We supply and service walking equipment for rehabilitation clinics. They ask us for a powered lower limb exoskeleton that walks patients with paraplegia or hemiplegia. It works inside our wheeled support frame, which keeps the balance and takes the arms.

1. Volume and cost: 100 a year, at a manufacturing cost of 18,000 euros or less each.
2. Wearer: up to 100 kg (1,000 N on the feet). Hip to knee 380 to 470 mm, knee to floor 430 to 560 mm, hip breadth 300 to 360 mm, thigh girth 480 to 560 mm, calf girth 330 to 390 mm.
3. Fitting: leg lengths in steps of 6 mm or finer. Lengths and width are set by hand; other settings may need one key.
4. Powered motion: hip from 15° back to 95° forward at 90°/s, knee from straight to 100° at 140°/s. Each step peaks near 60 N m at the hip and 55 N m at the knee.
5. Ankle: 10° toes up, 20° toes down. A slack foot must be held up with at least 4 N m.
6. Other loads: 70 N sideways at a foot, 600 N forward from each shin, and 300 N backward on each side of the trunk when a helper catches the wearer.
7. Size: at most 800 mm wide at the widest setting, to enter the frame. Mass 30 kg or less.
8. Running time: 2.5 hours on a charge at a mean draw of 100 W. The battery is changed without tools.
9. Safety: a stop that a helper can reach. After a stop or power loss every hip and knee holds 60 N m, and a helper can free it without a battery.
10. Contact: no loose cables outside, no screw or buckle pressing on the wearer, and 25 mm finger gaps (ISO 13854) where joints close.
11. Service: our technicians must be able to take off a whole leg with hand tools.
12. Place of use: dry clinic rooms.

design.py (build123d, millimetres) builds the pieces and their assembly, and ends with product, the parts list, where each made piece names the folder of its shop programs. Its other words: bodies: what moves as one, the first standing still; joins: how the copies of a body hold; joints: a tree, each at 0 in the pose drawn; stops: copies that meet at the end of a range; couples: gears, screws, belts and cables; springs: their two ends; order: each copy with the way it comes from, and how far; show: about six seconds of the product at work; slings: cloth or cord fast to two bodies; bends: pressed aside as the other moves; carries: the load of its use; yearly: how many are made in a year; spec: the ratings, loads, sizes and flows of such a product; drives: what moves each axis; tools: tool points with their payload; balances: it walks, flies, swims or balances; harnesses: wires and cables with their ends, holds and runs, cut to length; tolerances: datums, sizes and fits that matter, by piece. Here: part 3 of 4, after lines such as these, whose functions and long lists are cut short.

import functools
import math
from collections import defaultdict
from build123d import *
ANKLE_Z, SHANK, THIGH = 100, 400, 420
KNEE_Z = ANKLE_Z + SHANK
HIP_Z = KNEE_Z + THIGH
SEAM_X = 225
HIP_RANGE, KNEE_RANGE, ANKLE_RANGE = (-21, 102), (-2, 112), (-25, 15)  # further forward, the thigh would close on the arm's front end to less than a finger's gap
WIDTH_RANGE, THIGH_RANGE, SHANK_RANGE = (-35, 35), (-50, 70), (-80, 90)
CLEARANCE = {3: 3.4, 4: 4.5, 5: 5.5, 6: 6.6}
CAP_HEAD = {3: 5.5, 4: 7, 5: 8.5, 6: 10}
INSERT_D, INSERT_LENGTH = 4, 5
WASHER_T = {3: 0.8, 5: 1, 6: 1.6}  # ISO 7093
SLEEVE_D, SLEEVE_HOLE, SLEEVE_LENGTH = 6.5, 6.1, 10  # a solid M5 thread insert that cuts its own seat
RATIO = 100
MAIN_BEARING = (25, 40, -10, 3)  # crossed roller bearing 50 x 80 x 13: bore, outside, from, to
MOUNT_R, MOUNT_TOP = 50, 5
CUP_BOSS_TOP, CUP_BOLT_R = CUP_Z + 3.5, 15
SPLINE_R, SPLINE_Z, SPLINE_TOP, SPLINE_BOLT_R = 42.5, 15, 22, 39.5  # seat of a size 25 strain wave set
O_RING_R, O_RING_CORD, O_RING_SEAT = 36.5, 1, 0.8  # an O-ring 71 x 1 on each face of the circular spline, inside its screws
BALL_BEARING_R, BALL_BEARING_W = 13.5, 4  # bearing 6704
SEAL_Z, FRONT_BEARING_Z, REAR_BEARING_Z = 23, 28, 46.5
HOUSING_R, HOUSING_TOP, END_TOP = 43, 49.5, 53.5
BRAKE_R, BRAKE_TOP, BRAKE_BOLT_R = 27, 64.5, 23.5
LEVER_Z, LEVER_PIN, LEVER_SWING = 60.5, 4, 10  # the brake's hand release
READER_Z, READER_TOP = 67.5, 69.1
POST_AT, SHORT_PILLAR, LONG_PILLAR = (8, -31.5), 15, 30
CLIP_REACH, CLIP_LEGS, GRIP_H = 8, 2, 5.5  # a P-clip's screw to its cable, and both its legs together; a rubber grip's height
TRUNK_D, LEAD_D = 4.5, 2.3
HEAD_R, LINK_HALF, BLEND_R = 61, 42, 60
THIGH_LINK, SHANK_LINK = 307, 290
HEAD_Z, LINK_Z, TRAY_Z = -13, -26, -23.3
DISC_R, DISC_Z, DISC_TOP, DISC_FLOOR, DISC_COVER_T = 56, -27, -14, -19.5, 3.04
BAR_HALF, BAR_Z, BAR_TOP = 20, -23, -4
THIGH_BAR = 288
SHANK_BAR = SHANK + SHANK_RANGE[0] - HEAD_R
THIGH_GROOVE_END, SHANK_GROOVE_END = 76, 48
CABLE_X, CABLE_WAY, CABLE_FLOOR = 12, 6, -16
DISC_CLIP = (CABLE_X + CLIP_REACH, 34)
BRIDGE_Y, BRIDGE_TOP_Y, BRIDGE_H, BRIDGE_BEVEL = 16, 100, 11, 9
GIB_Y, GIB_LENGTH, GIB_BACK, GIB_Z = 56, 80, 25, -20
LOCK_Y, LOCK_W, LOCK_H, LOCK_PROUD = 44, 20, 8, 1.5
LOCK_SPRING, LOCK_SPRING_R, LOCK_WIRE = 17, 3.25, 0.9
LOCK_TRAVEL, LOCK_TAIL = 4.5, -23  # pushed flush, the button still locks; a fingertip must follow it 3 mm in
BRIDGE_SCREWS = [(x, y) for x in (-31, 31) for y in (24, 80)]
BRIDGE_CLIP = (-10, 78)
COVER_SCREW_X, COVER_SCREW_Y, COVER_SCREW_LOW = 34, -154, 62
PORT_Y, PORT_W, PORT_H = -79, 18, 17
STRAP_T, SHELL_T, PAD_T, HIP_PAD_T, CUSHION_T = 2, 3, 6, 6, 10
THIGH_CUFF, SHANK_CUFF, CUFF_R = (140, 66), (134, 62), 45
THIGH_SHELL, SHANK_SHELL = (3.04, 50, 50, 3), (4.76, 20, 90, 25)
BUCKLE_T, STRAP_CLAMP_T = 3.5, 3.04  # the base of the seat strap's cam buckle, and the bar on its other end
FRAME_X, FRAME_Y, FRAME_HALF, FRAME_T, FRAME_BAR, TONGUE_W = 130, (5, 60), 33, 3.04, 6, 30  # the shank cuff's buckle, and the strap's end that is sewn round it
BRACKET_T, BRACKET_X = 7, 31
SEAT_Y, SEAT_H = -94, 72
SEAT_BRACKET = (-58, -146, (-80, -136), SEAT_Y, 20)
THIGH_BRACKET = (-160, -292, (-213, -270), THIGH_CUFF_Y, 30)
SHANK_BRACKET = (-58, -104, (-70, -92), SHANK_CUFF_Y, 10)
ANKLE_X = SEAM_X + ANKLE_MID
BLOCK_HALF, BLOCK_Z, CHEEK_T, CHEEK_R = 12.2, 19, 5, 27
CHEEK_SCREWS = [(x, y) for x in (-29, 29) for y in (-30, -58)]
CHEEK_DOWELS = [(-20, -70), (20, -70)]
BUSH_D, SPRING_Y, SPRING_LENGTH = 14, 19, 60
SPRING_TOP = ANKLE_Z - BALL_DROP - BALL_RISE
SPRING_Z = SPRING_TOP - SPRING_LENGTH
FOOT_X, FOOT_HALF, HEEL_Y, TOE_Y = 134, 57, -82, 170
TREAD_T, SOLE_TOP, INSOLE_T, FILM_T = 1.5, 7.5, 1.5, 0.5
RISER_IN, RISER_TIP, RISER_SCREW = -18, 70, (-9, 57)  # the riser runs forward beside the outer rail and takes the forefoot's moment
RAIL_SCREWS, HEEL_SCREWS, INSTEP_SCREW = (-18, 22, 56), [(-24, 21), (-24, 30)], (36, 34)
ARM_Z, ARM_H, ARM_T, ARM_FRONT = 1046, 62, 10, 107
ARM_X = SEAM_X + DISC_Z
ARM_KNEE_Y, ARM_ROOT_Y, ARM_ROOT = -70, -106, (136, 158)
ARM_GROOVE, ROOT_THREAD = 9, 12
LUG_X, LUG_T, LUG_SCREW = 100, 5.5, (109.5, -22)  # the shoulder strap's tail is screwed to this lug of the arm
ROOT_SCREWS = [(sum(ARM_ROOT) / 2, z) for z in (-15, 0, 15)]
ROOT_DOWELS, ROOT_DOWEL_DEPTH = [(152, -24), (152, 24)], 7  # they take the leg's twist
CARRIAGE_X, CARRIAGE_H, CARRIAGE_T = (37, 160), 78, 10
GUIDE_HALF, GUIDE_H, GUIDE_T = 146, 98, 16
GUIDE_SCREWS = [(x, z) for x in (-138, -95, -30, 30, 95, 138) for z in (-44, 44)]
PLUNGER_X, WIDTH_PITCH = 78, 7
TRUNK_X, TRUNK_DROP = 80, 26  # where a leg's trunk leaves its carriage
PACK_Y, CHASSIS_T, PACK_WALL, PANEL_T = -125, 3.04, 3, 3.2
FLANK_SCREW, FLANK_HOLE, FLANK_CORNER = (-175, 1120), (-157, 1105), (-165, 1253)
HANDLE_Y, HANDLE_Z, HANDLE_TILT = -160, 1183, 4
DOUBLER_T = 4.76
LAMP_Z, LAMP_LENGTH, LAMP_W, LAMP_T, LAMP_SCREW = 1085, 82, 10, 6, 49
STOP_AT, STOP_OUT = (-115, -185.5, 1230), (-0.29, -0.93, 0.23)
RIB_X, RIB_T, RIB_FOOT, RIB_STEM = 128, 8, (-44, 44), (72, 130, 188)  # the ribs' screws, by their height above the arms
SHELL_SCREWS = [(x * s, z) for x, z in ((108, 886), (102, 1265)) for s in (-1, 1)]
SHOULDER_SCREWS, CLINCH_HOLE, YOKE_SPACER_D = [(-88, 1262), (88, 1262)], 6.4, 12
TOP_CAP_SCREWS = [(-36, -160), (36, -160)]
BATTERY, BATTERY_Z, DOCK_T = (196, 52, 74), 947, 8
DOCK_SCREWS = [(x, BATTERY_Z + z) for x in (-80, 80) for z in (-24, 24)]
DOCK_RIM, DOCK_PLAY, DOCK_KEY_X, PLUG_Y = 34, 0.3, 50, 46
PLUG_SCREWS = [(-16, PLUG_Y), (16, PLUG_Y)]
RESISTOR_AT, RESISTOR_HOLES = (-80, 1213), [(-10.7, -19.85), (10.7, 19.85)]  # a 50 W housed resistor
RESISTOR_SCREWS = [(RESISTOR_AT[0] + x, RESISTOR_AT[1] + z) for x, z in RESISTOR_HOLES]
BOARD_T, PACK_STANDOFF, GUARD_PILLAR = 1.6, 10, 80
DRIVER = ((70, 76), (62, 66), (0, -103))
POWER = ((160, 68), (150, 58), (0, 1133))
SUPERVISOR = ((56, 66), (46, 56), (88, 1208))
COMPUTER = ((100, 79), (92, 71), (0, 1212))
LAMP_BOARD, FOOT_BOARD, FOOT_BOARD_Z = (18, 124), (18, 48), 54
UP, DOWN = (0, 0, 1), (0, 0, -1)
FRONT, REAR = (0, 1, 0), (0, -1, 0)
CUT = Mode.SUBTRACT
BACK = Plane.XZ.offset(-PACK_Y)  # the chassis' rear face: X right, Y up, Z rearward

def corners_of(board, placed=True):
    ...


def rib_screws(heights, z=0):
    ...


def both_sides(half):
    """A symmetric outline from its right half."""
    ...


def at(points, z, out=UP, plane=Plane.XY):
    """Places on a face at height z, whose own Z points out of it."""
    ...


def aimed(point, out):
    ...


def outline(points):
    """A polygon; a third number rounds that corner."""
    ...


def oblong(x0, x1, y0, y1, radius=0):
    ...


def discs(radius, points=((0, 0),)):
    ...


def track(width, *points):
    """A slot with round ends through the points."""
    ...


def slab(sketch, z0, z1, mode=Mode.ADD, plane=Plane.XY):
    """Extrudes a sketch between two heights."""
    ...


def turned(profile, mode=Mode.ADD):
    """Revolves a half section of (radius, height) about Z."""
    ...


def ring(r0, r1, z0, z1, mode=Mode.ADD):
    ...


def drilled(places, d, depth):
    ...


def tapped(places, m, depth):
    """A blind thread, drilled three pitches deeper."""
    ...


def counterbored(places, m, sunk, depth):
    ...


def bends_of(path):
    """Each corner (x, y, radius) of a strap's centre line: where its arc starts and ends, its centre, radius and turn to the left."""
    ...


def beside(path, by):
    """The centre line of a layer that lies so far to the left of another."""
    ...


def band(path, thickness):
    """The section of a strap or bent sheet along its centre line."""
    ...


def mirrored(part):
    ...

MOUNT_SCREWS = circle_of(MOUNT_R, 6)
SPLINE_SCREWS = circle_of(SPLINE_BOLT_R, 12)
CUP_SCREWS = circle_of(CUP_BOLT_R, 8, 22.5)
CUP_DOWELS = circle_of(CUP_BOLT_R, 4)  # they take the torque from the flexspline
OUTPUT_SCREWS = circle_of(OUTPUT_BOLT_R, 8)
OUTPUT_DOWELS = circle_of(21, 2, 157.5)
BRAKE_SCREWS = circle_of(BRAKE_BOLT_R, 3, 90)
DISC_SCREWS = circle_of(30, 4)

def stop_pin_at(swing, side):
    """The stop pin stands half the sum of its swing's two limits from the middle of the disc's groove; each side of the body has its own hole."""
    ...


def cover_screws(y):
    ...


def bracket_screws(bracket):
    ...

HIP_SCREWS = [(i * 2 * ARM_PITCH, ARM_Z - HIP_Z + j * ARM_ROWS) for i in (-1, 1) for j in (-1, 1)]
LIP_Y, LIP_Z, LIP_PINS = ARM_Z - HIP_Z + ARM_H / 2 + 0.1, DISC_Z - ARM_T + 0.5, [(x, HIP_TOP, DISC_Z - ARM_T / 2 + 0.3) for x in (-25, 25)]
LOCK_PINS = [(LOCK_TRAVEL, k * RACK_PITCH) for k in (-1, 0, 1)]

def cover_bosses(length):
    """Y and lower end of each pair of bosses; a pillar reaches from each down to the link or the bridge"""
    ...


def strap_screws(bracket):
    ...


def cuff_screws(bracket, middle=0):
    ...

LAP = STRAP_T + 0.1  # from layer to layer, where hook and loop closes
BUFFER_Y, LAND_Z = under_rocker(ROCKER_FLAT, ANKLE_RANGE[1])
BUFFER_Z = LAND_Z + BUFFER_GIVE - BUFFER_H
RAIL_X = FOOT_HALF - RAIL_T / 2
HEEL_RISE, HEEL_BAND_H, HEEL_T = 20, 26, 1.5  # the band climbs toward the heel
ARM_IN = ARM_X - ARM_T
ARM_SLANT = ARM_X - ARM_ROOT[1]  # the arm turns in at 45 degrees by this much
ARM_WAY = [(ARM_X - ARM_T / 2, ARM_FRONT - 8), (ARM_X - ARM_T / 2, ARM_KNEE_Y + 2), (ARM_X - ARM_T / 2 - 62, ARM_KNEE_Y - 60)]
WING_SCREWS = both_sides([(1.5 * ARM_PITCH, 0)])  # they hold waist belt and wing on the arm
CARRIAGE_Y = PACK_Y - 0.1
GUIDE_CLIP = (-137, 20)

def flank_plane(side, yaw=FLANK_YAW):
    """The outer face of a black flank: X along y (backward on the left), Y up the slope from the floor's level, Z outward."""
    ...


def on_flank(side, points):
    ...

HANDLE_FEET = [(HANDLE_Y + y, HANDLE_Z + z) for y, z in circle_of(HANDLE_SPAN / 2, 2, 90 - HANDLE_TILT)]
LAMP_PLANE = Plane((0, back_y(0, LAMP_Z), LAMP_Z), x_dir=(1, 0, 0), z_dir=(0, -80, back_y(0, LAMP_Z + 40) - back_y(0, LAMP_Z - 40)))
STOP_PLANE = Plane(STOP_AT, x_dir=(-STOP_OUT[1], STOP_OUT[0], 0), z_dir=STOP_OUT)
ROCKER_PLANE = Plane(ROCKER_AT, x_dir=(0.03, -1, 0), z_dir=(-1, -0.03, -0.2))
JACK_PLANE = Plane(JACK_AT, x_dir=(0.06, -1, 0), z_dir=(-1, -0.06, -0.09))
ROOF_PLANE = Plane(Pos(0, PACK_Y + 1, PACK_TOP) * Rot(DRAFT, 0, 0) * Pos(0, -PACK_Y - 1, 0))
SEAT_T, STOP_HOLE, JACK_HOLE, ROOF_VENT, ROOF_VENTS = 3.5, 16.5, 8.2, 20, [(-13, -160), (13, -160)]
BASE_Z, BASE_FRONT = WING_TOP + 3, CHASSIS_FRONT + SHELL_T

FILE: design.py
def make_back_rib():
    """Carries the moment of handles and shoulder straps down into the pelvic guide: X up from the arms, Y rearward from the chassis"""
    foot, step = -GUIDE_H / 2 - 1, GUIDE_H / 2 + 6
    with BuildPart() as rib:
        slab(outline([(foot, GUIDE_T), (step, GUIDE_T, 5), (step, 0), (198, 0), (198, 13, 3), (130, 18, 60), (56, 38, 40), (foot, 28, 3)]), -RIB_T / 2, RIB_T / 2)
        tapped([aimed((x, y, 0), REAR) for heights, y in ((RIB_FOOT, GUIDE_T), (RIB_STEM, 0)) for x in heights], 4, 8.2)
    return rib.part


LAMP_SCREWS, GUARD_HOLE = [(0, LAMP_Z - LAMP_SCREW), (0, LAMP_Z + LAMP_SCREW)], (0, 1172)


def make_guard():
    with BuildPart() as guard:  # shuts the boards off from the battery bay, and carries the lamp so that the back panel comes away without a lead
        slab(outline(both_sides([(14, 1026, 6), (14, 1072, 6), (80, 1086, 6), (80, 1170, 20), (70, 1252, 10)])), 0, SHELL_T)
        drilled(at(corners_of(POWER) + LAMP_SCREWS, SHELL_T), CLEARANCE[3], SHELL_T)
        drilled(at([GUARD_HOLE], SHELL_T), 11, SHELL_T)
    return guard.part


def make_battery_dock():
    x, deep, y = BATTERY[0] / 2 + DOCK_PLAY, DOCK_T + BATTERY[1] + 0.1, BATTERY[2] / 2 + DOCK_PLAY
    with BuildPart() as dock:
        slab(oblong(-x - 3, x + 3, -y - 3, y + 3), 0, DOCK_RIM)
        slab(oblong(-x, x, -y, y), DOCK_T, DOCK_RIM, CUT)
        chamfer(dock.faces().sort_by(Axis.Z)[-1].inner_wires()[0].edges(), 2)
        slab(oblong(-68, 68, 8 - y, y - 8), 0, DOCK_T, CUT)
        slab(oblong(DOCK_KEY_X - 5, DOCK_KEY_X + 5, -y - 5, 0), DOCK_T, DOCK_RIM, CUT)  # takes the pack's key, so that it goes in one way only
        latch = [(-y, DOCK_RIM - 4), (-y - 3, DOCK_RIM - 4), (-y - 3, deep + 10), (-y - 1.5, deep + 10), (2 - y, deep + 1), (2 - y, deep), (-y, deep)]
        slab(outline(latch), -10, 10, plane=Plane.YZ)
        for u, _ in PLUG_SCREWS:  # posts for the plug
            slab(oblong(u - 5.5, u + 5.5, y + 2.5, PLUG_Y + 6), DOCK_RIM - 12, DOCK_RIM)
        drilled(at(PLUG_SCREWS, DOCK_RIM), INSERT_D, INSERT_LENGTH + 3)
        counterbored(at([(u, v - BATTERY_Z) for u, v in DOCK_SCREWS], DOCK_T), 3, DOCK_T - 3, DOCK_T)
    return dock.part


PLUG_SECTION, PLUG_TIP, PLUG_LEAD = (-8, 8, PLUG_Y - 4, PLUG_Y + 4), DOCK_RIM + 10, (0, PLUG_Y + 4, DOCK_RIM - 6)  # XT60


def make_dock_plug():
    with BuildPart() as plug:
        slab(oblong(*PLUG_SECTION), DOCK_RIM - 12, PLUG_TIP)
        slab(oblong(-20, 20, PLUG_Y - 5, PLUG_Y + 5, 3), DOCK_RIM, DOCK_RIM + 2.5)
        drilled(at(PLUG_SCREWS, DOCK_RIM + 2.5), CLEARANCE[3], 2.5)
    return plug.part


def make_battery():
    x, back, y = BATTERY[0] / 2, DOCK_T + BATTERY[1], BATTERY[2] / 2
    with BuildPart() as battery:
        slab(oblong(-x, x, -y, y, 6), DOCK_T, back)
        slab(oblong(DOCK_KEY_X - 3, DOCK_KEY_X + 3, -y - 3, 0), DOCK_T, back)
        slab(oblong(-10.5, 10.5, 0, PLUG_Y + 6.5), DOCK_RIM + 3, back)  # its socket meets the dock's plug as the pack slides home
        slab(oblong(*PLUG_SECTION), DOCK_RIM, PLUG_TIP, CUT)
        slab(band(both_sides([(46, back), (46, back + 22, 8)]), 4), -7, 7, plane=Plane.XZ)  # handle
    return battery.part


RESISTOR_FOOT, RESISTOR_TAG = 3, (33, 9)


def make_braking_resistor():
    with BuildPart() as resistor:
        slab(oblong(-7, 7, -24.5, 24.5), 0, 15)
        chamfer(resistor.edges().filter_by(Axis.Y).group_by(Axis.Z)[-1], 3)
        for x, y in RESISTOR_HOLES:
            slab(oblong(0, 1.33 * x, y - 4.6, y + 4.6), 0, RESISTOR_FOOT)
        drilled(at(RESISTOR_HOLES, RESISTOR_FOOT), 3.2, RESISTOR_FOOT)
        slab(oblong(-2, 2, -RESISTOR_TAG[0] - 2, RESISTOR_TAG[0] + 2), RESISTOR_TAG[1] - 2, RESISTOR_TAG[1])
    return resistor.part


CUT_OUT_TAB, CUT_OUT_TAGS, CUT_OUT_PITCH = 1.5, (-19, 0, 3), 5


def make_thermal_cut_out():
    x, _, z = CUT_OUT_TAGS
    with BuildPart() as switch:  # a TO-220 case, whose tab lies under the braking resistor's lower screw
        slab(oblong(-15, 3, -5, 5), 0, CUT_OUT_TAB)
        slab(oblong(-15, -4, -5, 5), CUT_OUT_TAB, 4.5)
        for y in (-CUT_OUT_PITCH / 2, CUT_OUT_PITCH / 2):
            slab(oblong(x - 2, -15, y - 0.7, y + 0.7), z - 0.6, z)
        drilled(at([(0, 0)], CUT_OUT_TAB), 3.6, CUT_OUT_TAB)
    return switch.part


COMPUTER_POWER, COMPUTER_DATA = (-20, -35, 8.6), (45, 0, 5.8)


def make_computer():
    w, h = COMPUTER[0]
    with BuildPart() as computer:
        slab(oblong(-w / 2, w / 2, -h / 2, h / 2, 3), 0, BOARD_T)
        drilled(at(corners_of(COMPUTER, False), BOARD_T), 3.2, BOARD_T)
        slab(oblong(-35, 35, -20, 30), BOARD_T, 22)  # module and heat sink
        with Locations((0, 5, 16)), GridLocations(5, 0, 13, 1):
            Box(3, 50, 12, mode=CUT)
        slab(oblong(-20, 20, -15, 25, 3), 22, 32)  # fan
        with Locations((0, 5, 28)):
            Cylinder(18.5, 8, mode=CUT)
            Cylinder(9, 8)
        for (x, y, z), (a, b) in ((COMPUTER_POWER, (3.8, 2.9)), (COMPUTER_DATA, (2.2, 4.2))):  # sockets
            slab(oblong(x - a, x + a, y - b, y + b), BOARD_T, z)
    return computer.part


def make_stop_button_body():
    with BuildPart() as body:
        turned([(0, -20), (7.5, -20), (7.5, -10), (8, -10), (8, 0), (12.5, 0), (12.5, 2), (0, 2)])
    return body.part


def make_stop_button_head():
    with BuildPart() as head:
        turned([(0, 2), (7, 2), (7, 5), (12, 5), (12, 10, 4), (0, 11)])
    return head.part


def make_stop_button_nut():
    with BuildPart() as nut:
        ring(8, 10, -4, 0)
    return nut.part


def make_rocker_switch():
    with BuildPart() as switch:
        slab(oblong(-4.2, 4.2, -6.7, 6.7), -12, 0)
        slab(oblong(-5.25, 5.25, -7.5, 7.5, 1), 0, 1.5)
        slab(outline([(-5.5, 1.5), (5.5, 1.5), (5.5, 4), (0, 2.4), (-5.5, 2)]), -3.5, 3.5, plane=Plane.YZ)
        slab(outline(both_sides([(6.6, -9), (7.2, -3.6)])), -2, 2, plane=Plane.YZ)  # snap wings
    return switch.part


def make_charging_socket():
    with BuildPart() as socket:
        turned([(0, -13), (3.25, -13), (3.25, -8), (4, -8), (4, 0), (5, 0), (5, 2), (2.8, 2), (2.8, -7), (0, -7)])
    return socket.part


def make_socket_nut():
    with BuildPart() as nut:
        with BuildSketch():
            RegularPolygon(5, 6, major_radius=False)
            Circle(4, mode=CUT)
        extrude(amount=-2)
    return nut.part

# Harness

YOKE_T, LUMBAR_T, SHOULDER_W, SHOULDER_T = 4, 10, 46, 2
SHOULDER_X, SHOULDER_SPLAY = 107, (1, -0.2, 0.07)  # where a strap crosses the arms' height; they spread toward the front and the waist
STRAP_BACK, STRAP_WAIST = BASE_FRONT + YOKE_T + SHOULDER_T / 2, ARM_ROOT_Y + SHELL_T + SHOULDER_T / 2
# The strap comes over the shoulder and down the chest. Its tail comes up from the pelvic arm and laps it outside by hook and loop, so no buckle lies on the body
OVER_SHOULDER = [(30, 308, 100), (86, 180, 105)]
SHOULDER_STRAP = [(STRAP_BACK, 195), (STRAP_BACK, 304, 52), *OVER_SHOULDER, (21.5, 99)]
TAIL_LAP = beside([((STRAP_BACK + 30) / 2, 306), *OVER_SHOULDER, (0, 72)], LAP)
STRAP_TAIL = [*TAIL_LAP[:-1], (*TAIL_LAP[-1], 200), (STRAP_WAIST, LUG_SCREW[1] + 13, 8), (STRAP_WAIST, LUG_SCREW[1] - 16)]


def shoulder_band(path):
    with BuildPart() as strap:
        slab(band(path, SHOULDER_T), 0, 200, plane=Plane.YZ)
        slab(discs(500), -SHOULDER_W / 2, SHOULDER_W / 2, Mode.INTERSECT, Plane((SHOULDER_X, STRAP_WAIST, 0), z_dir=SHOULDER_SPLAY))
    return strap.part


@functools.cache
def make_right_shoulder_strap():
    with BuildPart() as strap:
        add(shoulder_band(SHOULDER_STRAP))
        for (x, z), d in ((SHOULDER_SCREWS[1], CLEARANCE[5]), (SHELL_SCREWS[3], 7)):  # its own screw, and the way to the shell's
            drilled([aimed((x, STRAP_BACK + SHOULDER_T, z - ARM_Z), FRONT)], d, 2 * SHOULDER_T)
    return strap.part


def make_left_shoulder_strap():
    return mirrored(make_right_shoulder_strap())


@functools.cache
def make_right_strap_tail():
    with BuildPart() as tail:
        add(shoulder_band(STRAP_TAIL))
        slab(discs(CLEARANCE[5] / 2, [LUG_SCREW]), 0, -PACK_Y, CUT, Plane.XZ)
    return tail.part


def make_left_strap_tail():
    return mirrored(make_right_strap_tail())


def make_shoulder_pad():
    x, z = SHOULDER_SCREWS[1]
    with BuildPart() as pad:  # the screws' heads lie 6 deep in it
        slab(oblong(x - 21, x + 33, z - 20, z + 23, 12), -CUSHION_T / 2, CUSHION_T / 2)
        slab(track(17, SHOULDER_SCREWS[1], SHELL_SCREWS[3]), -CUSHION_T, CUSHION_T, CUT)
    return pad.part


BELT_H, BELT_ROOT_H, BELT_Y, BELT_LAP = 50, 20, 130, 110
BELT_X = ARM_IN - SHELL_T - STRAP_T / 2
WAIST_BELT = [(BELT_X, -44), (BELT_X, BELT_Y, 48), (-BELT_LAP, BELT_Y)]


def make_waist_belt():
    corner = Plane(bends_of(WAIST_BELT)[0][2], x_dir=(-1, 1, 0), z_dir=(1, 1, 0))
    with BuildPart() as belt:  # one half; the two lap in front by hook and loop
        slab(band(WAIST_BELT, STRAP_T), -BELT_H / 2, BELT_H / 2)
        fillet(belt.edges().filter_by(Axis.Y).group_by(Axis.X)[0], BELT_H / 4)
        for way in (-1, 1):  # along the arm it runs between the two rows of holes
            root, edge = way * BELT_ROOT_H / 2, way * (BELT_H / 2 + 1)
            slab(outline([(-200, root), (-14, root), (14, edge), (-200, edge)]), -100, 100, CUT, corner)
        for y, z in WING_SCREWS:
            slab(track(CLEARANCE[5], (y - STRAP_T, z), (y, z)), 150, ARM_X, CUT, Plane.YZ)
    return belt.part


def make_yoke():
    with BuildPart() as yoke:
        slab(outline(both_sides([(95, BASE_Z + 3, 20), (122, 1240, 60), (112, 1312, 10), (80, 1324, 15), (45, 1314, 60)])), 0, YOKE_T)
        drilled(at(SHELL_SCREWS[2:], YOKE_T), 8, YOKE_T)
        drilled(at(SHOULDER_SCREWS, YOKE_T), YOKE_SPACER_D, YOKE_T)
    return yoke.part


def make_lumbar_pad():
    with BuildPart() as pad:
        slab(outline(both_sides([(88, 888, 20), (88, 1104, 10)])), 0, LUMBAR_T)
        drilled(at([(x, ARM_Z + z) for x, z in GUIDE_SCREWS if abs(x) < 80], LUMBAR_T), 10, LUMBAR_T)
    return pad.part


# Circuit boards


def bare_board(size, holes, thickness=BOARD_T):
    with BuildPart() as board:
        slab(oblong(-size[0] / 2, size[0] / 2, -size[1] / 2, size[1] / 2), 0, thickness)
        if holes:
            drilled(at(holes, thickness), 3.2, thickness)
    return board.part


def make_driver_board():
    return bare_board(DRIVER[0], corners_of(DRIVER, False))


def make_power_board():
    return bare_board(POWER[0], corners_of(POWER, False))


def make_supervisor_board():
    return bare_board(SUPERVISOR[0], corners_of(SUPERVISOR, False))


def make_lamp_board():
    return bare_board(LAMP_BOARD, [(0, -LAMP_SCREW), (0, LAMP_SCREW)])


def make_foot_board():
    return bare_board(FOOT_BOARD, [])


def make_board_tape():
    return bare_board(FOOT_BOARD, [], 1)


# Fasteners


def screw(standard, m, length):
    head = {"ISO4762": [(m / 2, 0), (CAP_HEAD[m] / 2, 0), (CAP_HEAD[m] / 2, m), (0, m)],
            "ISO7380": [(m / 2, 0), (0.95 * m, 0), (0.95 * m, 0.1 * m), (0.75 * m, 0.35 * m), (0.42 * m, 0.55 * m), (0, 0.55 * m)],
            "ISO10642": [(m / 2, -0.62 * m), (1.12 * m, 0), (0, 0)]}[standard]
    with BuildPart() as bolt:
        turned([(0, -length), (m / 2, -length), *head])
        with BuildSketch(Plane.XY.offset(head[-1][1])):
            RegularPolygon((0.4 if standard == "ISO4762" else 0.32) * m, 6, major_radius=False)
        extrude(amount=-0.45 * m, mode=CUT)
    return bolt.part


def dowel(d, length):
    with BuildPart() as pin:
        slab(discs(d / 2), 0, length)
        chamfer(pin.edges().filter_by(GeomType.CIRCLE), d / 10)
    return pin.part


def large_washer(m):
    with BuildPart() as washer:
        ring(0.53 * m, 1.5 * m, 0, WASHER_T[m])
    return washer.part


def make_washer_m3():
    return large_washer(3)


def make_washer_m5():
    return large_washer(5)


def make_washer_m6():
    return large_washer(6)


def make_thread_insert_m5():
    with BuildPart() as sleeve:
        ring(2.5, SLEEVE_D / 2, -SLEEVE_LENGTH, 0)
    return sleeve.part


def make_yoke_spacer():
    with BuildPart() as spacer:
        ring(2.65, YOKE_SPACER_D / 2, 0, YOKE_T)
    return spacer.part


def make_clinch_nut():
    with BuildPart() as nut:
        turned([(2.5, -0.9), (CLINCH_HOLE / 2, -0.9), (CLINCH_HOLE / 2, 0), (4.35, 0), (4.35, 2), (2.5, 2)])
    return nut.part


def make_nut_m3():
    with BuildPart() as nut:
        with BuildSketch():
            RegularPolygon(2.75, 6, major_radius=False)
            Circle(1.5, mode=CUT)
        extrude(amount=2.4)
    return nut.part


def make_insert_m3():
    with BuildPart() as sleeve:
        ring(1.5, INSERT_D / 2, -INSERT_LENGTH, 0)
    return sleeve.part


def standoff(height):
    with BuildPart() as post:
        with BuildSketch():
            RegularPolygon(2.75, 6, major_radius=False)
        extrude(amount=height)
        slab(discs(1.5), -6, 0)
        drilled(at([(0, 0)], height), 3, 7)
    return post.part


def make_long_pillar():
    return standoff(LONG_PILLAR)


def make_short_pillar():
    return standoff(SHORT_PILLAR)


def make_guard_pillar():
    return standoff(GUARD_PILLAR)


def make_clinch_standoff():
    with BuildPart() as post:
        ring(1.5, 2.1, 0, PACK_STANDOFF)
    return post.part


def cable_clip(d):
    """The screw is at the origin; the cable runs along Y on its -X side."""
    eye = [(-CLIP_REACH, d / 2 + 1)]
    with BuildPart() as clip:
        slab(discs(d / 2 + 1, eye), -3, 3, plane=Plane.XZ)
        slab(oblong(-CLIP_REACH, 3.2, -3, 3), 0, CLIP_LEGS)
        slab(discs(d / 2, eye), -3, 3, CUT, Plane.XZ)
        drilled(at([(0, 0)], CLIP_LEGS), 3.2, CLIP_LEGS)
    return clip.part


def cable_grip(d):
    """Stands on a groove's floor; the cable runs along Y."""
    with BuildPart() as grip:
        slab(oblong(-CABLE_WAY / 2, CABLE_WAY / 2, -3, 3), 0, GRIP_H)
        slab(discs(d / 2, [(0, GRIP_H / 2)]), -3, 3, CUT, Plane.XZ)
        slab(oblong(-0.15, 0.15, -3, 3), GRIP_H / 2, GRIP_H, CUT)
    return grip.part


def make_trunk_clip():
    return cable_clip(TRUNK_D)


def make_lead_clip():
    return cable_clip(LEAD_D)


def make_trunk_grip():
    return cable_grip(TRUNK_D)


def make_lead_grip():
    return cable_grip(LEAD_D)


# Putting it together
# Screws and pillars are locked: by medium thread locker, or near ABS by a nylon patch. The drives' screws are class 12.9; glued metal seats take retaining compound.
# The hip brackets' screws are moved for each wearer: they run dry in hardened inserts, and are tightened to 6 N m.
# "press" on an insert means set in hot, and "sew" on a keeper means caught in a sewn loop

SIDES = {"left": -1, "right": 1}
ORIGIN = Location()
SEATED = 90
PLACES, BODIES = defaultdict(list), defaultdict(list, torso=[])
GROUPS, JOINS, JOINTS, STOPS, COUPLES, DRIVES, SPRINGS, SLINGS, BENDS = ([] for _ in range(9))


def listed(vector):
    return [round(v, 4) + 0 for v in vector]


def point(frame, *local):
    return listed((frame * Pos(*local)).position)


def direction(frame, way):
    return listed(((frame * Pos(*way)).position - frame.position).normalized())


def copies(piece, shape):
    return [place * shape for place in PLACES[piece]]


def newest(piece):
    return f"{piece}-{len(PLACES[piece])}"


class Bench:
    """A sub-assembly in a frame of its own: what is put in, where, on which body, and from which side."""

    def __init__(self, name, frame, body):
        self.name, self.frame, self.body, self.steps = name, frame, body, []

    def step(self, names, way, travel):
        """way: the side that it comes from, or a list of moves from its place outward."""
        moves = {"path": way} if isinstance(tuple(way)[0], list) else {"from": direction(self.frame, way), "travel": travel}
        self.steps.append({"put": names, **(moves if self.steps else {})})

    def place(self, piece, where, body):
        PLACES[piece].append(self.frame * where)
        BODIES[body or self.body].append(newest(piece))
        return newest(piece)

    def put(self, piece, *places, way=UP, travel=150, body=None, **joins):
        names = [self.place(piece, where, body) for where in places or [ORIGIN]]
        JOINS.extend([name, other, how] for name in names for how, other in joins.items())
        self.step(names, way, travel)
        return names[0]

    def unit(self, parts, where=ORIGIN, way=UP, travel=150, **joins):
        """The parts of one bought unit, each on its body."""
        names = [self.place(piece, where, body) for piece, body in parts.items()]
        JOINS.extend([names[0], other, how] for how, other in joins.items())
        self.step(names, way, travel)
        return names[0]

    def drive_in(self, fastener, places, travel=150, **more):
        return self.put(fastener, *places, way=direction(places[0], UP), travel=travel, **more)

    def thread(self, piece, where=ORIGIN, **joins):
        """A strap that is pulled through its buckle or keeper."""
        name = self.put(piece, where, **joins)
        self.steps[-1] = {"put": [name], "in_place": "threaded"}
        return name

    def take(self, bench, way=UP, travel=150):
        GROUPS.append({"group": bench.name, "steps": bench.steps})
        self.step(["@" + bench.name], way, travel)

    def anchor(self, m, length, places, body=None):
        """Screws webbing down under large washers."""
        self.drive_in(f"Washer M{m}", places, body=body)
        self.drive_in(f"Button screw M{m}x{length}", [place * Pos(0, 0, WASHER_T[m]) for place in places], body=body)

    def clip(self, where, body=None, size="Trunk"):
        self.drive_in(f"{size} clip", [where], body=body)
        self.drive_in("Button screw M3x6", [where * Pos(0, 0, CLIP_LEGS)], body=body)


def joint(name, kind, on, moves, where, axis, **more):
    JOINTS.append({"name": name, "type": kind, "on": on, "moves": moves, "at": where, "axis": list(axis), **more})


def leg_frame(side, z):
    return Plane((side * SEAM_X, 0, z), x_dir=(0, side, 0), z_dir=(side, 0, 0)).location


def bar_grips(top, *lower):
    """In a bar's outer groove, then down its inner one."""
    return [Pos(CABLE_X, top - 48, BAR_TOP - CABLE_WAY), *[Pos(CABLE_X, y, CABLE_FLOOR) * Rot(0, 180, 0) for y in (top - 98, *lower)]]


def pelvis_grips(side):
    """In the carriage's slot and groove, and twice under the arm."""
    z, floor, (x, y) = ARM_Z - TRUNK_DROP, ARM_Z - ARM_H / 2 + ARM_GROOVE, ARM_WAY[1]
    return [Plane((side * TRUNK_X, CARRIAGE_Y - CARRIAGE_T - 0.5, z), x_dir=UP, z_dir=(side, 0, 0)).location,
            Plane((side * 120, CARRIAGE_Y - CARRIAGE_T + 2, z), x_dir=UP, z_dir=FRONT).location,
            Pos(side * (x - ARM_SLANT), y - ARM_SLANT, floor) * Rot(0, 0, -45 * side) * Rot(0, 180, 0),
            Pos(side * x, -40, floor) * Rot(0, 180, 0)]


THIGH_GRIPS, SHANK_GRIPS = bar_grips(THIGH_BAR, THIGH_GROOVE_END + 3), bar_grips(SHANK_BAR, 80, 6)


def joint_module(name, frame, housing, output, speed):
    rotor, lever = f"{name} rotor", f"{name} brake lever"
    ball_bearing = {"Rotor bearing outer ring": housing, "Rotor bearing inner ring": rotor}
    shaft = Bench(rotor, frame, rotor)
    shaft.put("Rotor shaft")
    shaft.put("Motor rotor", way=DOWN, glue=newest("Rotor shaft"))
    for z, way in ((FRONT_BEARING_Z, DOWN), (REAR_BEARING_Z, UP)):  # pressed on by their inner rings; the outer rings slip into H7 seats
        shaft.unit(ball_bearing, Pos(0, 0, z), way)
        JOINS.append([newest("Rotor bearing inner ring"), newest("Rotor shaft"), "press"])

    motor = Bench(f"{name} motor", frame, housing)
    case = motor.put("Motor housing")
    motor.unit({"Motor stator": housing, "Motor windings": housing}, glue=case)
    motor.take(shaft)
    motor.put("Lip seal", Pos(0, 0, SEAL_Z), way=DOWN, press=case)
    motor.put("Wave washer", Pos(0, 0, REAR_BEARING_Z + BALL_BEARING_W))
    motor.put("End plate")
    motor.put("Lead sleeve", glue=newest("End plate"))
    motor.put("Wave generator", way=DOWN, body=rotor, glue=newest("Rotor shaft"))
    motor.put("Snap ring", way=DOWN, body=rotor)

    drive = Bench(f"{name} drive", frame, housing)
    seat = drive.put("Gear housing")
    drive.put("Outer shim", way=DOWN)
    drive.unit({"Output bearing outer ring": housing, "Output bearing inner ring": output}, Pos(0, 0, MAIN_BEARING[2]), DOWN, press=seat)
    drive.put("Inner shim", way=DOWN, body=output)
    flange = drive.put("Output flange", way=DOWN, body=output, press=newest("Output bearing inner ring"))
    drive.put("Dowel 4x10", *at(OUTPUT_DOWELS, DISC_FLOOR), way=DOWN, body=output, press=flange)
    drive.put("Dowel 4x12", *at(CUP_DOWELS, CUP_BOSS_TOP - 12), body=output, press=flange)
    drive.put("Clamp ring", Pos(0, 0, MAIN_BEARING[3]), body=output)
    drive.put("Flexspline", body=output)
    drive.drive_in("Cap screw M4x12", at(CUP_SCREWS, CUP_BOSS_TOP), body=output)
    drive.put("O-ring", Pos(0, 0, SPLINE_Z - O_RING_SEAT / 2))
    drive.put("Circular spline")
    drive.put("O-ring", Pos(0, 0, SPLINE_TOP + O_RING_SEAT / 2))
    drive.take(motor)
    drive.drive_in("Cap screw M3x45", at(SPLINE_SCREWS, END_TOP))
    drive.unit({"Brake body": housing, "Brake disc": rotor, "Brake lever": lever})
    drive.put("Motor encoder ring", body=rotor, glue=newest("Rotor shaft"))
    drive.put("Encoder spacer", *at(BRAKE_SCREWS, BRAKE_TOP))
    drive.put("Encoder reader")
    drive.drive_in("Cap screw M3x20", at(BRAKE_SCREWS, READER_TOP))
    drive.put("Cable tube", body=output, press=flange)
    drive.put("Joint encoder ring", body=output, press=newest("Cable tube"))
    drive.put("Short pillar", Pos(*POST_AT, END_TOP))
    drive.clip(Pos(*POST_AT, END_TOP + SHORT_PILLAR))

    joint(rotor, "hinge", housing, rotor, point(frame, 0, 0, 0), JOINTS[-1]["axis"])
    joint(lever, "hinge", housing, lever, point(frame, 0, 0, LEVER_Z), direction(frame, (1, 0, 0)), range=[0, LEVER_SWING], holds_by=[newest("Brake lever"), newest("Brake body")])
    # the housing rides on the moving link, so the rotor turns the same way as the joint
    COUPLES.append({"follows": rotor, "drive": name, "ratio": RATIO, "between": [newest("Wave generator"), newest("Flexspline")], "unit": True})
    DRIVES.append({"joint": name, "by": [newest("Motor stator"), newest("Motor rotor")], "rated": 47, "peak": 100, "speed": speed, "brake": True})
    return drive


def telescope(name, frame, piece, length, travel, swing, drive, bar, hand):
    """A link with its drive, its sliding bar and the lock between them; hand is the side on which the button stands out."""
    side, end = math.copysign(1, frame.position.X), Pos(0, -length, 0)
    across = end * Pos(0, LOCK_Y, 0) * Rot(0, 0, 90 - 90 * hand)
    seat = across * Pos(LOCK_TAIL - LOCK_SPRING, 0, LOCK_SPRING_R + 0.3) * Rot(0, 90, 0)
    button = Bench(f"{name} button", frame, f"{name} button")
    button.put("Lock button", across)
    button.put("Dowel 3x16", *[across * Pos(x, y, LOCK_H - 16) for x, y in LOCK_PINS], way=DOWN, press=newest("Lock button"))
    pins = button.steps[-1]["put"][::hand]
    lock = Bench(f"{name} lock", frame, name)
    bridge = lock.put("Bridge" if hand > 0 else "Mirrored bridge", end)
    lock.take(button, DOWN)
    lock.put("Lock spring", seat, way=DOWN)

    limb = Bench(name, frame, name)
    body = limb.put(piece)
    limb.put("Dowel 6x16", Pos(*stop_pin_at(swing, side), -17), press=body)
    limb.take(drive)
    limb.drive_in("Cap screw M4x16", at(MOUNT_SCREWS, MOUNT_TOP))
    limb.put("Gib" if length == THIGH_LINK else "Shank gib", end * Pos(0, GIB_Y, 0), end * Pos(0, GIB_Y, 0) * Rot(0, 0, 180))
    limb.take(bar, (0, -1, 0), 300)
    limb.take(lock)
    limb.drive_in("Cap screw M4x16", [end * p for p in at(BRIDGE_SCREWS, BRIDGE_H - 3.5)])
    limb.clip(end * Pos(*BRIDGE_CLIP, BRIDGE_H), size="Trunk" if length == THIGH_LINK else "Lead")
    limb.drive_in("Long pillar", at(corners_of(DRIVER), 0))
    limb.put("Driver board", Pos(*DRIVER[2], LONG_PILLAR))
    limb.drive_in("Button screw M3x6", at(corners_of(DRIVER), LONG_PILLAR + BOARD_T))

    rack = bar.steps[0]["put"][0]
    joint(lock.name, "slide", name, button.body, point(frame * across, 0, 0, 4), direction(frame * across, (-1, 0, 0)), range=[0, LOCK_TRAVEL])
    joint(f"{name} length", "slide", name, bar.body, point(frame * end, 0, GIB_Y, -13), DOWN, range=list(travel), holds_by=[pins[1], rack],
          after={f"{name.split()[0]} hip": SEATED, lock.name: LOCK_TRAVEL})
    SPRINGS.append({"copy": newest("Lock spring"), "from": [name, point(frame * seat, 0, 0, 0)], "to": [button.body, point(frame * seat, 0, 0, LOCK_SPRING)]})
    STOPS.extend([{"joint": lock.name, "at": 0, "between": [pins[1], rack]}, {"joint": lock.name, "at": LOCK_TRAVEL, "between": [newest("Lock button"), bridge]},
                  {"joint": f"{name} length", "at": travel[0], "between": [rack, pins[0]]}, {"joint": f"{name} length", "at": travel[1], "between": [rack, pins[2]]}])
    return limb


def ankle_face(side, way):
    return Plane((side * ANKLE_X + way * BLOCK_HALF, 0, ANKLE_Z), x_dir=(0, way, 0), z_dir=(way, 0, 0))


def foot(name, side):
    """The shank bar with the ankle and the foot on it."""
    body, middle, ankle = f"{name} foot", Pos(side * FOOT_X, 0, 0), Pos(side * ANKLE_X, 0, 0)
    flat = lambda z, thick: middle * (Pos(0, 0, z) if side > 0 else Pos(0, 0, z + thick) * Rot(0, 180, 0))
    faces = [ankle_face(side, way) for way in (-side, side)]
    plate = Bench(f"{name} footplate", ORIGIN, body)
    sole = plate.put(f"{name.title()} sole", middle)
    plate.put("Pressure sensor", flat(SOLE_TOP - FILM_T, FILM_T), glue=sole)
    plate.put("Insole", flat(SOLE_TOP, INSOLE_T), glue=sole)
    plate.put("Foot rail", *[middle * Plane.YZ.offset(way * RAIL_X).location for way in (-1, 1)])
    plate.drive_in("Countersunk screw M3x12", [middle * p for p in at([(way * RAIL_X, y) for way in (-1, 1) for y in RAIL_SCREWS], TREAD_T, DOWN)])
    plate.put("Heel band", middle)
    for half in ("Instep tongue", "Instep strap"):
        plate.put(half, middle * Plane.XZ.offset(-INSTEP_SCREW[0]).location * Rot(0, 90 + 90 * side, 0))
    for way, out in ((-1, DOWN), (1, UP)):
        plate.drive_in("Button screw M3x6", [middle * p for p in at(HEEL_SCREWS, way * (FOOT_HALF + HEEL_T), out, Plane.YZ)])
    plate.put("Foot riser", ankle if side > 0 else ankle * Pos(0, 0, SOLE_TOP + BLOCK_Z) * Rot(0, 180, 0))
    plate.drive_in("Countersunk screw M5x16", [ankle * p for p in at([(side * RISER_SCREW[0], RISER_SCREW[1])], TREAD_T, DOWN)])
    for way, out in ((-1, DOWN), (1, UP)):
        plate.anchor(3, 8, [middle * p for p in at([INSTEP_SCREW], way * (FOOT_HALF + STRAP_T), out, Plane.YZ)])

    bar = Bench(f"{name} shank bar", ORIGIN, f"{name} shank bar")
    rocker = bar.put("Shank bar", leg_frame(side, ANKLE_Z))
    for face in faces:
        bar.drive_in("Ankle bush", [face.offset(-1.2).location], press=rocker)
    for place in SHANK_GRIPS:
        bar.drive_in("Lead grip", [leg_frame(side, ANKLE_Z) * place], glue=rocker)
    block = Bench(f"{name} ankle block", ORIGIN, body)
    seat = block.put("Ankle block", ankle)
    for face in faces:
        block.drive_in("Dowel 6x10", at(CHEEK_DOWELS, -6.5, plane=face), press=seat)
    BENDS.append([block.put("Ankle buffer", ankle * Pos(0, BUFFER_Y, BUFFER_Z), glue=seat), rocker])
    for spring, pin, y in (("Toe lift spring", "Rear thrust pin", -SPRING_Y), ("Ankle spring", "Front thrust pin", SPRING_Y)):
        block.put(spring, ankle * Pos(0, y, SPRING_Z))
        block.put(pin, ankle * Pos(0, y, SPRING_TOP), body=bar.body)
        SPRINGS.append({"copy": newest(spring), "from": [body, point(ankle, 0, y, SPRING_Z)], "to": [bar.body, point(ankle, 0, y, SPRING_TOP)]})
    bar.take(block, DOWN)
    cheek = Bench(f"{name} inner cheek", faces[0].location, body)
    cheek.put("Ankle cheek")
    cheek.put("Ankle pin", Pos(0, 0, -BLOCK_HALF - 18), way=DOWN)
    under = Pos(0, FOOT_BOARD_Z - ANKLE_Z, 0) * Rot(0, 180, 0)
    cheek.put("Board tape", under, way=DOWN, glue=newest("Ankle cheek"))
    cheek.put("Foot board", under * Pos(0, 0, 1), way=DOWN, glue=newest("Board tape"))
    bar.take(cheek, (-side, 0, 0))
    bar.drive_in("Countersunk screw M3x12", at(CHEEK_SCREWS, CHEEK_T, plane=faces[0]), body=body)
    bar.take(plate, DOWN)
    bar.drive_in("Countersunk screw M5x30", [ankle * p for p in at([(0, -SPRING_Y), (0, SPRING_Y)], TREAD_T, DOWN)], body=body)
    bar.put("Tread", flat(0, TREAD_T), way=DOWN, body=body, glue=sole)
    STOPS.extend({"joint": f"{name} ankle", "at": end, "between": [seat, rocker]} for end in ANKLE_RANGE)
    return bar


def leg(name, side):
    hip, knee = leg_frame(side, HIP_Z), leg_frame(side, KNEE_Z)
    pelvis, thigh, shank, lower = f"{name} pelvis", f"{name} thigh", f"{name} shank", Pos(0, -THIGH, 0)
    bar = Bench(f"{name} thigh bar", knee, f"{name} thigh bar")
    bar.put("Thigh bar")
    for place in THIGH_GRIPS:
        bar.drive_in("Trunk grip", [place], glue=newest("Thigh bar"))
    joint(f"{name} hip", "hinge", pelvis, thigh, point(hip, 0, 0, 0), (1, 0, 0), range=list(HIP_RANGE))
    drive = joint_module(f"{name} hip", hip, thigh, pelvis, 100)
    whole = telescope(thigh, hip, "Thigh link" if side > 0 else "Mirrored thigh link", THIGH_LINK, THIGH_RANGE, HIP_RANGE, drive, bar, -side)
    hanger = Bench(f"{name} hip bracket", hip, pelvis)
    bracket = hanger.put("Hip bracket")
    hanger.drive_in("Thread insert M5", at(HIP_SCREWS, DISC_Z + 0.5, DOWN))
    hanger.drive_in("Dowel 5x16", [aimed(pin, FRONT) * Pos(0, 0, -16.5) for pin in LIP_PINS], press=bracket)
    whole.take(hanger, DOWN)
    STOPS.extend({"joint": f"{name} hip", "at": end, "between": [newest("Dowel 6x16"), bracket]} for end in HIP_RANGE)

    joint(f"{name} knee", "hinge", bar.body, shank, point(knee, 0, 0, 0), (-1, 0, 0), range=list(KNEE_RANGE))
    drive = joint_module(f"{name} knee", knee, shank, bar.body, 160)
    whole.take(telescope(shank, knee, "Shank link", SHANK_LINK, SHANK_RANGE, [-a for a in KNEE_RANGE], drive, foot(name, side), side), travel=300)
    STOPS.extend({"joint": f"{name} knee", "at": end, "between": [newest("Dowel 6x16"), newest("Thigh bar")]} for end in KNEE_RANGE)
    joint(f"{name} ankle", "hinge", f"{name} shank bar", f"{name} foot", [side * ANKLE_X, 0, ANKLE_Z], (1, 0, 0), range=list(ANKLE_RANGE), after={f"{name} hip": SEATED})
    for disc, body in ((ORIGIN, pelvis), (lower, bar.body)):
        whole.drive_in("Cap screw M5x14", [disc * p for p in at(OUTPUT_SCREWS, DISC_FLOOR, DOWN)], body=body)
        whole.clip(disc * Pos(*DISC_CLIP, DISC_FLOOR) * Rot(180, 0, 0), body)
    return whole


def close_leg(robot, name, side):
    """Outer ankle cheek, covers, caps and groove strips, once the leg is wired."""
    outward, inward = (side, 0, 0), (-side, 0, 0)
    robot.drive_in("Ankle cheek", [ankle_face(side, side).location], body=f"{name} foot")
    robot.drive_in("Countersunk screw M3x12", at(CHEEK_SCREWS, CHEEK_T, plane=ankle_face(side, side)), body=f"{name} foot")
    for limb, z, length, above, groove_end, bar_z in (("thigh", HIP_Z, THIGH_LINK, "pelvis", THIGH_GROOVE_END, KNEE_Z), ("shank", KNEE_Z, SHANK_LINK, "thigh bar", SHANK_GROOVE_END, ANKLE_Z)):
        frame, body, title = leg_frame(side, z), f"{name} {limb}", limb.title()
        on_leg = lambda places: [frame * p for p in places]
        upper, lower = cover_screws(COVER_SCREW_Y), cover_screws(COVER_SCREW_LOW - length)
        hood = Bench(f"{body} cover", frame, body)
        shell = hood.put(f"{title} cover")
        for pillar, (y, boss) in zip(("Long pillar", "Short pillar"), cover_bosses(length)):
            hood.drive_in("Insert M3", at(cover_screws(y), boss, DOWN), press=shell)
            hood.put(pillar, *at(cover_screws(y), boss, DOWN), way=DOWN)
        if limb == "shank":
            hood.put("Port plug", Pos(LINK_HALF, PORT_Y, 0), Pos(-LINK_HALF, PORT_Y, 0) * Rot(0, 0, 180), way=DOWN)
        robot.take(hood, outward)
        robot.drive_in("Cap screw M3x25", on_leg(at(upper, LINK_Z + 6, DOWN)), body=body)
        robot.drive_in("Cap screw M3x35", on_leg(at(lower, LINK_Z + 6, DOWN)), body=body)
        robot.put("Joint cap", frame * Rot(0, 0, 135 - 90 * side), way=outward, body=body, snap=shell)
        robot.put("Disc cover", *on_leg(at([(0, 0)], DISC_Z, DOWN)), way=FRONT, body=f"{name} {above}")
        robot.drive_in("Countersunk screw M3x8", on_leg(at(DISC_SCREWS, DISC_Z - DISC_COVER_T, DOWN)), body=f"{name} {above}")
        strips = [leg_frame(side, bar_z) * Pos(x, groove_end, BAR_Z) for x in (-CABLE_X, CABLE_X)]
        robot.put("Groove strip", *strips, way=inward, body=f"{body} bar", glue=f"{title} bar-{1 + (side > 0)}")


def strap_leg(robot, name, side):
    for piece, limb, z, bracket in (("Mirrored seat" if side > 0 else "Seat", "thigh", HIP_Z, SEAT_BRACKET), ("Thigh cuff", "thigh", HIP_Z, THIGH_BRACKET), ("Shank cuff", "shank", KNEE_Z, SHANK_BRACKET)):
        body, face = f"{name} {limb}", leg_frame(side, z) * Pos(0, 0, LINK_Z) * Rot(0, 180, 0)
        robot.drive_in(f"{piece} bracket", [face], body=body)
        robot.drive_in("Countersunk screw M4x14", [face * p for p in at(bracket_screws(bracket), BRACKET_T)], body=body)


def cuff(robot, name, side, limb, z, bracket):
    body, title, shank = f"{name} {limb}", f"{limb.title()} cuff", limb == "shank"
    (wide, half), (thickness, *_) = (SHANK_CUFF, SHANK_SHELL) if shank else (THIGH_CUFF, THIGH_SHELL)
    frame = Pos(side * (SEAM_X + LINK_Z - BRACKET_T - STRAP_T * shank), 0, z + bracket[3]) * Rot(0, 90 + 90 * side, 0)
    bench, between = Bench(f"{body} cuff", frame, body), (STRAP_T + LAP) / 2
    if shank:
        robot.drive_in("Cuff plate", [frame * Plane.YZ.offset(-STRAP_T).location], body=body)
        loop = bench.put("Strap keeper", Plane((wide - CUFF_R - 7, STRAP_T - half - between, 0), x_dir=FRONT, z_dir=(1, 0, 0)).location)
        buckle = bench.put("Cuff buckle", Plane.YZ.offset(FRAME_X).location)  # its front bar is captive in the strap's sewn eye
    else:
        loop = bench.put("Thigh strap keeper", Plane((wide - between, 0, 0), x_dir=(1, 0, 0), z_dir=FRONT).location)
    strap = bench.thread(f"{title} strap", sew=loop)
    if shank:
        bench.put("Buckle pad", Plane.YZ.offset(FRAME_X - FRAME_T / 2 - PAD_T).location, glue=buckle)
    bench.put(f"{title} pad", glue=bench.put(f"{title} shell", glue=strap))
    robot.take(bench, [[-8 * side, 0, 0], [0, 200, 0]])
    robot.drive_in(f"Button screw M5x{12 if shank else 10}", [frame * p for p in at(cuff_screws(bracket), STRAP_T + thickness, plane=Plane.YZ)], travel=60, body=body)


def pelvis(robot, name, side):
    body, frame = f"{name} pelvis", Pos(0, 0, ARM_Z) * Rot(0, 90 - 90 * side, 0)
    face = Plane.XZ.offset(-CARRIAGE_Y)
    arm = Bench(f"{name} arm", frame, body)
    arm.put("Pelvic arm")
    slide = Bench(f"{name} carriage", frame * face.location, body)
    slide.put("Dowel 6x16", *at(ROOT_DOWELS, -ROOT_DOWEL_DEPTH), way=DOWN, press=slide.put("Carriage"))
    arm.take(slide, REAR)
    arm.drive_in("Countersunk screw M6x20", at(ROOT_SCREWS, CARRIAGE_T, plane=face))
    for place, piece, way in zip(pelvis_grips(side), ("Carriage", "Carriage", "Pelvic arm", "Pelvic arm"), (REAR, FRONT, (0, 0, -side), (0, 0, -side))):
        arm.put("Trunk grip", frame.inverse() * place, way=way, glue=newest(piece))
    robot.take(arm, (side, 0, 0))


def hip_belt(robot, name, side):
    body, level, inward = f"{name} pelvis", Pos(0, 0, ARM_Z), (-side / 2, 1, 0)
    belt = Bench(f"{name} hip wing", level, body)
    shell = belt.put(f"{name.title()} hip wing")
    pad = belt.put(f"{name.title()} hip pad", way=inward, glue=shell)
    robot.take(belt, inward, 250)
    robot.put("Waist belt", level * Pos(0, STRAP_T * (side > 0), 0) * Rot(0, 90 - 90 * side, 0), way=FRONT, travel=200, body=body)
    robot.anchor(5, 14, [aimed((side * (BELT_X - STRAP_T / 2), y, ARM_Z), (-side, 0, 0)) for y, _ in WING_SCREWS], body=body)
    robot.put(f"{name.title()} strap tail", level, way=FRONT, travel=40, body=body)
    robot.anchor(5, 12, [aimed((side * LUG_SCREW[0], STRAP_WAIST + SHOULDER_T / 2, ARM_Z + LUG_SCREW[1]), FRONT)], body=body)
    robot.put(f"{name.title()} hip cushion", level, way=[[-2 * side, 2, 0], [0, 40, 0]], body=body, glue=pad)


def width_lock(robot, name, side):
    body, pin, carriage = f"{name} pelvis", f"{name} plunger", f"Carriage-{1 + (side > 0)}"
    seat = BACK.location * Pos(side * PLUNGER_X, ARM_Z, GUIDE_T)
    stop = robot.drive_in("Cap screw M5x14", [seat * Pos(0, 12, 0)])
    robot.unit({"Index plunger body": "torso", "Index plunger pin": pin}, seat, REAR)
    joint(pin, "slide", "torso", pin, point(seat, 0, 0, 0), REAR, range=[0, 5])
    joint(f"{name} width", "slide", "torso", body, point(seat, 0, 0, -11), (side, 0, 0), range=list(WIDTH_RANGE), after={pin: 5}, holds_by=[newest("Index plunger pin"), carriage])
    STOPS.extend({"joint": f"{name} width", "at": end, "between": [carriage, stop]} for end in WIDTH_RANGE)

def close_backpack(robot):
    guard = Bench("guard", BACK.offset(PACK_STANDOFF - CHASSIS_T + BOARD_T + GUARD_PILLAR).location, "torso")
    guard.put("Guard")
    guard.drive_in("Short pillar", at(LAMP_SCREWS, SHELL_T))
    guard.drive_in("Nut M3", at(LAMP_SCREWS, 0, DOWN))
    guard.put("Lamp board", Pos(0, LAMP_Z, SHELL_T + SHORT_PILLAR))
    guard.drive_in("Button screw M3x6", at(LAMP_SCREWS, SHELL_T + SHORT_PILLAR + BOARD_T))
    robot.take(guard, REAR)
    robot.drive_in("Button screw M3x8", [guard.frame * p for p in at(corners_of(POWER), SHELL_T)])
    cap = Bench("top cap", ROOF_PLANE.location, "torso")
    cap.drive_in("Insert M3", at(TOP_CAP_SCREWS, 0, DOWN), press=cap.put("Top cap"))
    hood = Bench("backpack shell", ORIGIN, "torso")
    shell, bosses = hood.put("Backpack shell"), at(SHELL_SCREWS, LONG_PILLAR, DOWN, BACK)
    hood.drive_in("Insert M3", bosses, press=shell)
    hood.drive_in("Long pillar", bosses)
    hood.take(cap)
    hood.drive_in("Button screw M3x8", at(TOP_CAP_SCREWS, -PACK_WALL, DOWN, ROOF_PLANE), travel=300)
    hood.unit({"Stop button body": "torso", "Stop button head": "torso"}, STOP_PLANE.location, STOP_OUT)
    hood.put("Stop button nut", STOP_PLANE.offset(-SEAT_T).location, way=-STOP_PLANE.z_dir)
    hood.drive_in("Charging socket", [JACK_PLANE.location])
    hood.put("Socket nut", JACK_PLANE.offset(-SEAT_T).location, way=-JACK_PLANE.z_dir)
    hood.drive_in("Rocker switch", [ROCKER_PLANE.location], snap=shell)
    robot.take(hood, REAR)
    robot.drive_in("Button screw M3x8", at(SHELL_SCREWS[:2], -CHASSIS_T, DOWN, BACK))
    robot.drive_in("Button screw M3x12", at(SHELL_SCREWS[2:], -CHASSIS_T - SHELL_T, DOWN, BACK))
    door = Bench("back panel", ORIGIN, "torso")
    panel = door.put("Back panel")
    door.drive_in("Light bar", [LAMP_PLANE.offset(1 - LAMP_T).location], glue=panel)
    robot.take(door, REAR)
    JOINS.append([panel, shell, "snap"])


def board_place(board):
    return BACK.location * Pos(*board[2], PACK_STANDOFF - CHASSIS_T)


def exoskeleton():
    robot = Bench("exoskeleton", ORIGIN, "torso")
    chassis = robot.put("Chassis")
    boards = {"Power board": POWER, "Supervisor board": SUPERVISOR, "Computer": COMPUTER}
    robot.put("Clinch standoff", *at([p for b in boards.values() for p in corners_of(b)], -CHASSIS_T, plane=BACK), way=FRONT, press=chassis)  # clinched
    robot.drive_in("Clinch nut", at(SHOULDER_SCREWS, 0, plane=BACK), press=chassis)  # clinched
    for name, side in SIDES.items():
        pelvis(robot, name, side)
    robot.put("Pelvic guide", BACK.location * Pos(0, ARM_Z, 0), way=REAR)
    robot.drive_in("Button screw M4x12", at([(x, ARM_Z + z) for x, z in GUIDE_SCREWS], -CHASSIS_T, DOWN, BACK))
    robot.put("Backpack base", BACK.offset(-CHASSIS_T - SHELL_T).location, way=FRONT, glue=chassis)
    for name, side in SIDES.items():
        width_lock(robot, name, side)
        flank = flank_plane(side)
        robot.put("Flank", flank.offset(-SHELL_T / 2).location * Rot(0, 90 - 90 * side, 0), way=flank.z_dir)
        robot.drive_in("Flank screw", at(on_flank(side, [FLANK_SCREW]), 0, plane=flank))
        robot.put("Handle doubler", flank.offset(-SHELL_T - CHASSIS_T - DOUBLER_T / 2).location * Rot(0, 90 - 90 * side, 0), way=[[-22 * side, 0, 0], [0, -150, 0]], glue=chassis)
        robot.drive_in("Washer M6", at(on_flank(side, HANDLE_FEET), -SHELL_T, plane=flank))
        robot.drive_in("Handle", [flank.location * Pos(side * HANDLE_Y, HANDLE_Z, WASHER_T[6] - SHELL_T) * Rot(0, 0, -side * HANDLE_TILT)])
        robot.drive_in("Cap screw M6x25", at(on_flank(side, HANDLE_FEET), -SHELL_T - CHASSIS_T - DOUBLER_T, DOWN, flank), travel=40)
    for side in SIDES.values():
        robot.put("Back rib", Plane((side * RIB_X, PACK_Y, ARM_Z), x_dir=UP, z_dir=(1, 0, 0)).location, way=[[-9 * side, 0, 0], [0, -150, 0]])
    for length, heights in ((25, RIB_FOOT), (10, RIB_STEM)):
        robot.drive_in(f"Button screw M4x{length}", at(rib_screws(heights, ARM_Z), -CHASSIS_T, DOWN, BACK))
    dock = Bench("battery dock", BACK.location * Pos(0, BATTERY_Z, 0), "torso")
    dock.drive_in("Insert M3", at(PLUG_SCREWS, DOCK_RIM), press=dock.put("Battery dock"))
    dock.put("Dock plug")
    dock.drive_in("Button screw M3x8", at(PLUG_SCREWS, DOCK_RIM + 2.5))
    robot.take(dock, REAR)
    robot.drive_in("Button screw M3x6", at(DOCK_SCREWS, 3, plane=BACK))
    robot.drive_in("Braking resistor", at([RESISTOR_AT], 0, plane=BACK))
    robot.drive_in("Button screw M3x6", at(RESISTOR_SCREWS[1:], RESISTOR_FOOT, plane=BACK))
    robot.drive_in("Thermal cut-out", at(RESISTOR_SCREWS[:1], RESISTOR_FOOT, plane=BACK))
    robot.drive_in("Button screw M3x8", at(RESISTOR_SCREWS[:1], RESISTOR_FOOT + CUT_OUT_TAB, plane=BACK))
    for piece, board in boards.items():
        robot.put(piece, board_place(board), way=REAR)
        robot.drive_in("Guard pillar" if board is POWER else "Button screw M3x6", [board_place(board) * p for p in at(corners_of(board, False), BOARD_T)])
    robot.clip(BACK.location * Pos(GUIDE_CLIP[0], ARM_Z + GUIDE_CLIP[1], GUIDE_T))
    for name, side in SIDES.items():
        robot.take(leg(name, side), [[0, 0, ARM_GROOVE], [150 * side, 0, 0]])
        robot.drive_in("Cap screw M5x16", [leg_frame(side, HIP_Z) * p for p in at(HIP_SCREWS, DISC_Z - ARM_T + 5.2, DOWN)], body=f"{name} pelvis")
    robot.put("Battery", BACK.location * Pos(0, BATTERY_Z, 0), way=REAR, snap="Battery dock-1")
    close_backpack(robot)
    for name, side in SIDES.items():
        close_leg(robot, name, side)
    for name, side in SIDES.items():
        strap_leg(robot, name, side)
    seat = lambda side, out: [leg_frame(side, HIP_Z) * p for p in at(strap_screws(SEAT_BRACKET), LINK_Z - BRACKET_T - out, DOWN)]
    on_seat = lambda side, out: [Plane((side * (SEAM_X + LINK_Z - BRACKET_T - out), 0, HIP_Z + SEAT_Y), x_dir=(0, 0, -side), z_dir=(-side, 0, 0)).location]
    buckle = robot.drive_in("Seat buckle", on_seat(-1, 0), body="left thigh")
    robot.drive_in("Countersunk screw M5x10", seat(-1, BUCKLE_T), body="left thigh")
    robot.thread("Seat strap", Pos(0, 0, HIP_Z + SEAT_Y), clamp=buckle)
    bar = robot.drive_in("Strap clamp", on_seat(1, STRAP_T), body="right thigh")
    robot.drive_in("Countersunk screw M5x10", seat(1, STRAP_T + STRAP_CLAMP_T), body="right thigh")
    robot.drive_in("Left seat pad", on_seat(-1, BUCKLE_T + STRAP_T), body="left thigh", glue=buckle)
    robot.drive_in("Right seat pad", on_seat(1, STRAP_T + STRAP_CLAMP_T), body="right thigh", glue=bar)
    SLINGS.append(["Seat strap-1", "left thigh", "right thigh"])
    robot.put("Lumbar pad", BACK.offset(-CHASSIS_T - LUMBAR_T).location, way=FRONT, glue=chassis)
    robot.put("Yoke", BACK.offset(-CHASSIS_T - SHELL_T - YOKE_T).location, way=FRONT, glue="Backpack base-1")
    for name, side in SIDES.items():
        cuff(robot, name, side, "thigh", HIP_Z, THIGH_BRACKET)
        cuff(robot, name, side, "shank", KNEE_Z, SHANK_BRACKET)
        hip_belt(robot, name, side)
    robot.drive_in("Yoke spacer", at(SHOULDER_SCREWS, PACK_Y - BASE_FRONT, DOWN, BACK))
    for name, side in SIDES.items():
        strap = robot.thread(f"{name.title()} shoulder strap", Pos(0, 0, ARM_Z), sew="Yoke-1")
        robot.put("Shoulder pad", Plane.XZ.offset(-STRAP_BACK - (SHOULDER_T + CUSHION_T) / 2).location * Rot(0, 90 - 90 * side, 0), way=FRONT, travel=40, glue=strap)
    robot.anchor(5, 16, at(SHOULDER_SCREWS, PACK_Y - STRAP_BACK - SHOULDER_T / 2, DOWN, BACK))
    return robot.steps


STEPS = exoskeleton()


def made(material, finish, *names, **more):
    return {name: {"folder": name.lower().replace(" ", "_"), "material": material, "finish": finish, **more} for name in names}


def bought(name, material, finish, parts, **more):
    return {part: {"bought": name, "material": material, "finish": finish, "grams": grams, **more} for part, grams in parts.items()}


def thread(male, d, pitch, z0, z1):
    return {"male": male, "d": d, "pitch": pitch, "from": [0, 0, z0], "to": [0, 0, z1]}


WHITE, BLACK, GREY = "#f1f1f1 paint", "#232325 anodised", "#4a4a4c anodised"
SCREWS = {"Cap screw": "ISO4762", "Button screw": "ISO7380", "Countersunk screw": "ISO10642"}
REDUCER, MOTOR = "short cup strain wave reducer size 25, 100:1, 47 N m", "frameless motor 70 x 10, 48 V 200 W, 0.75 N m"

PIECES = {
    **made("aluminium 7075-T6", BLACK, "Thigh link", "Mirrored thigh link", "Shank link", "Thigh bar", "Shank bar", "Hip bracket", "Pelvic arm", "Carriage", "Lock button", "Thigh cuff shell", "Shank cuff shell"),
    **made("aluminium 7075-T6", GREY, "Left sole", "Right sole"),
    **made("aluminium 7075-T6", "aluminium", "Output flange", "Handle doubler"),
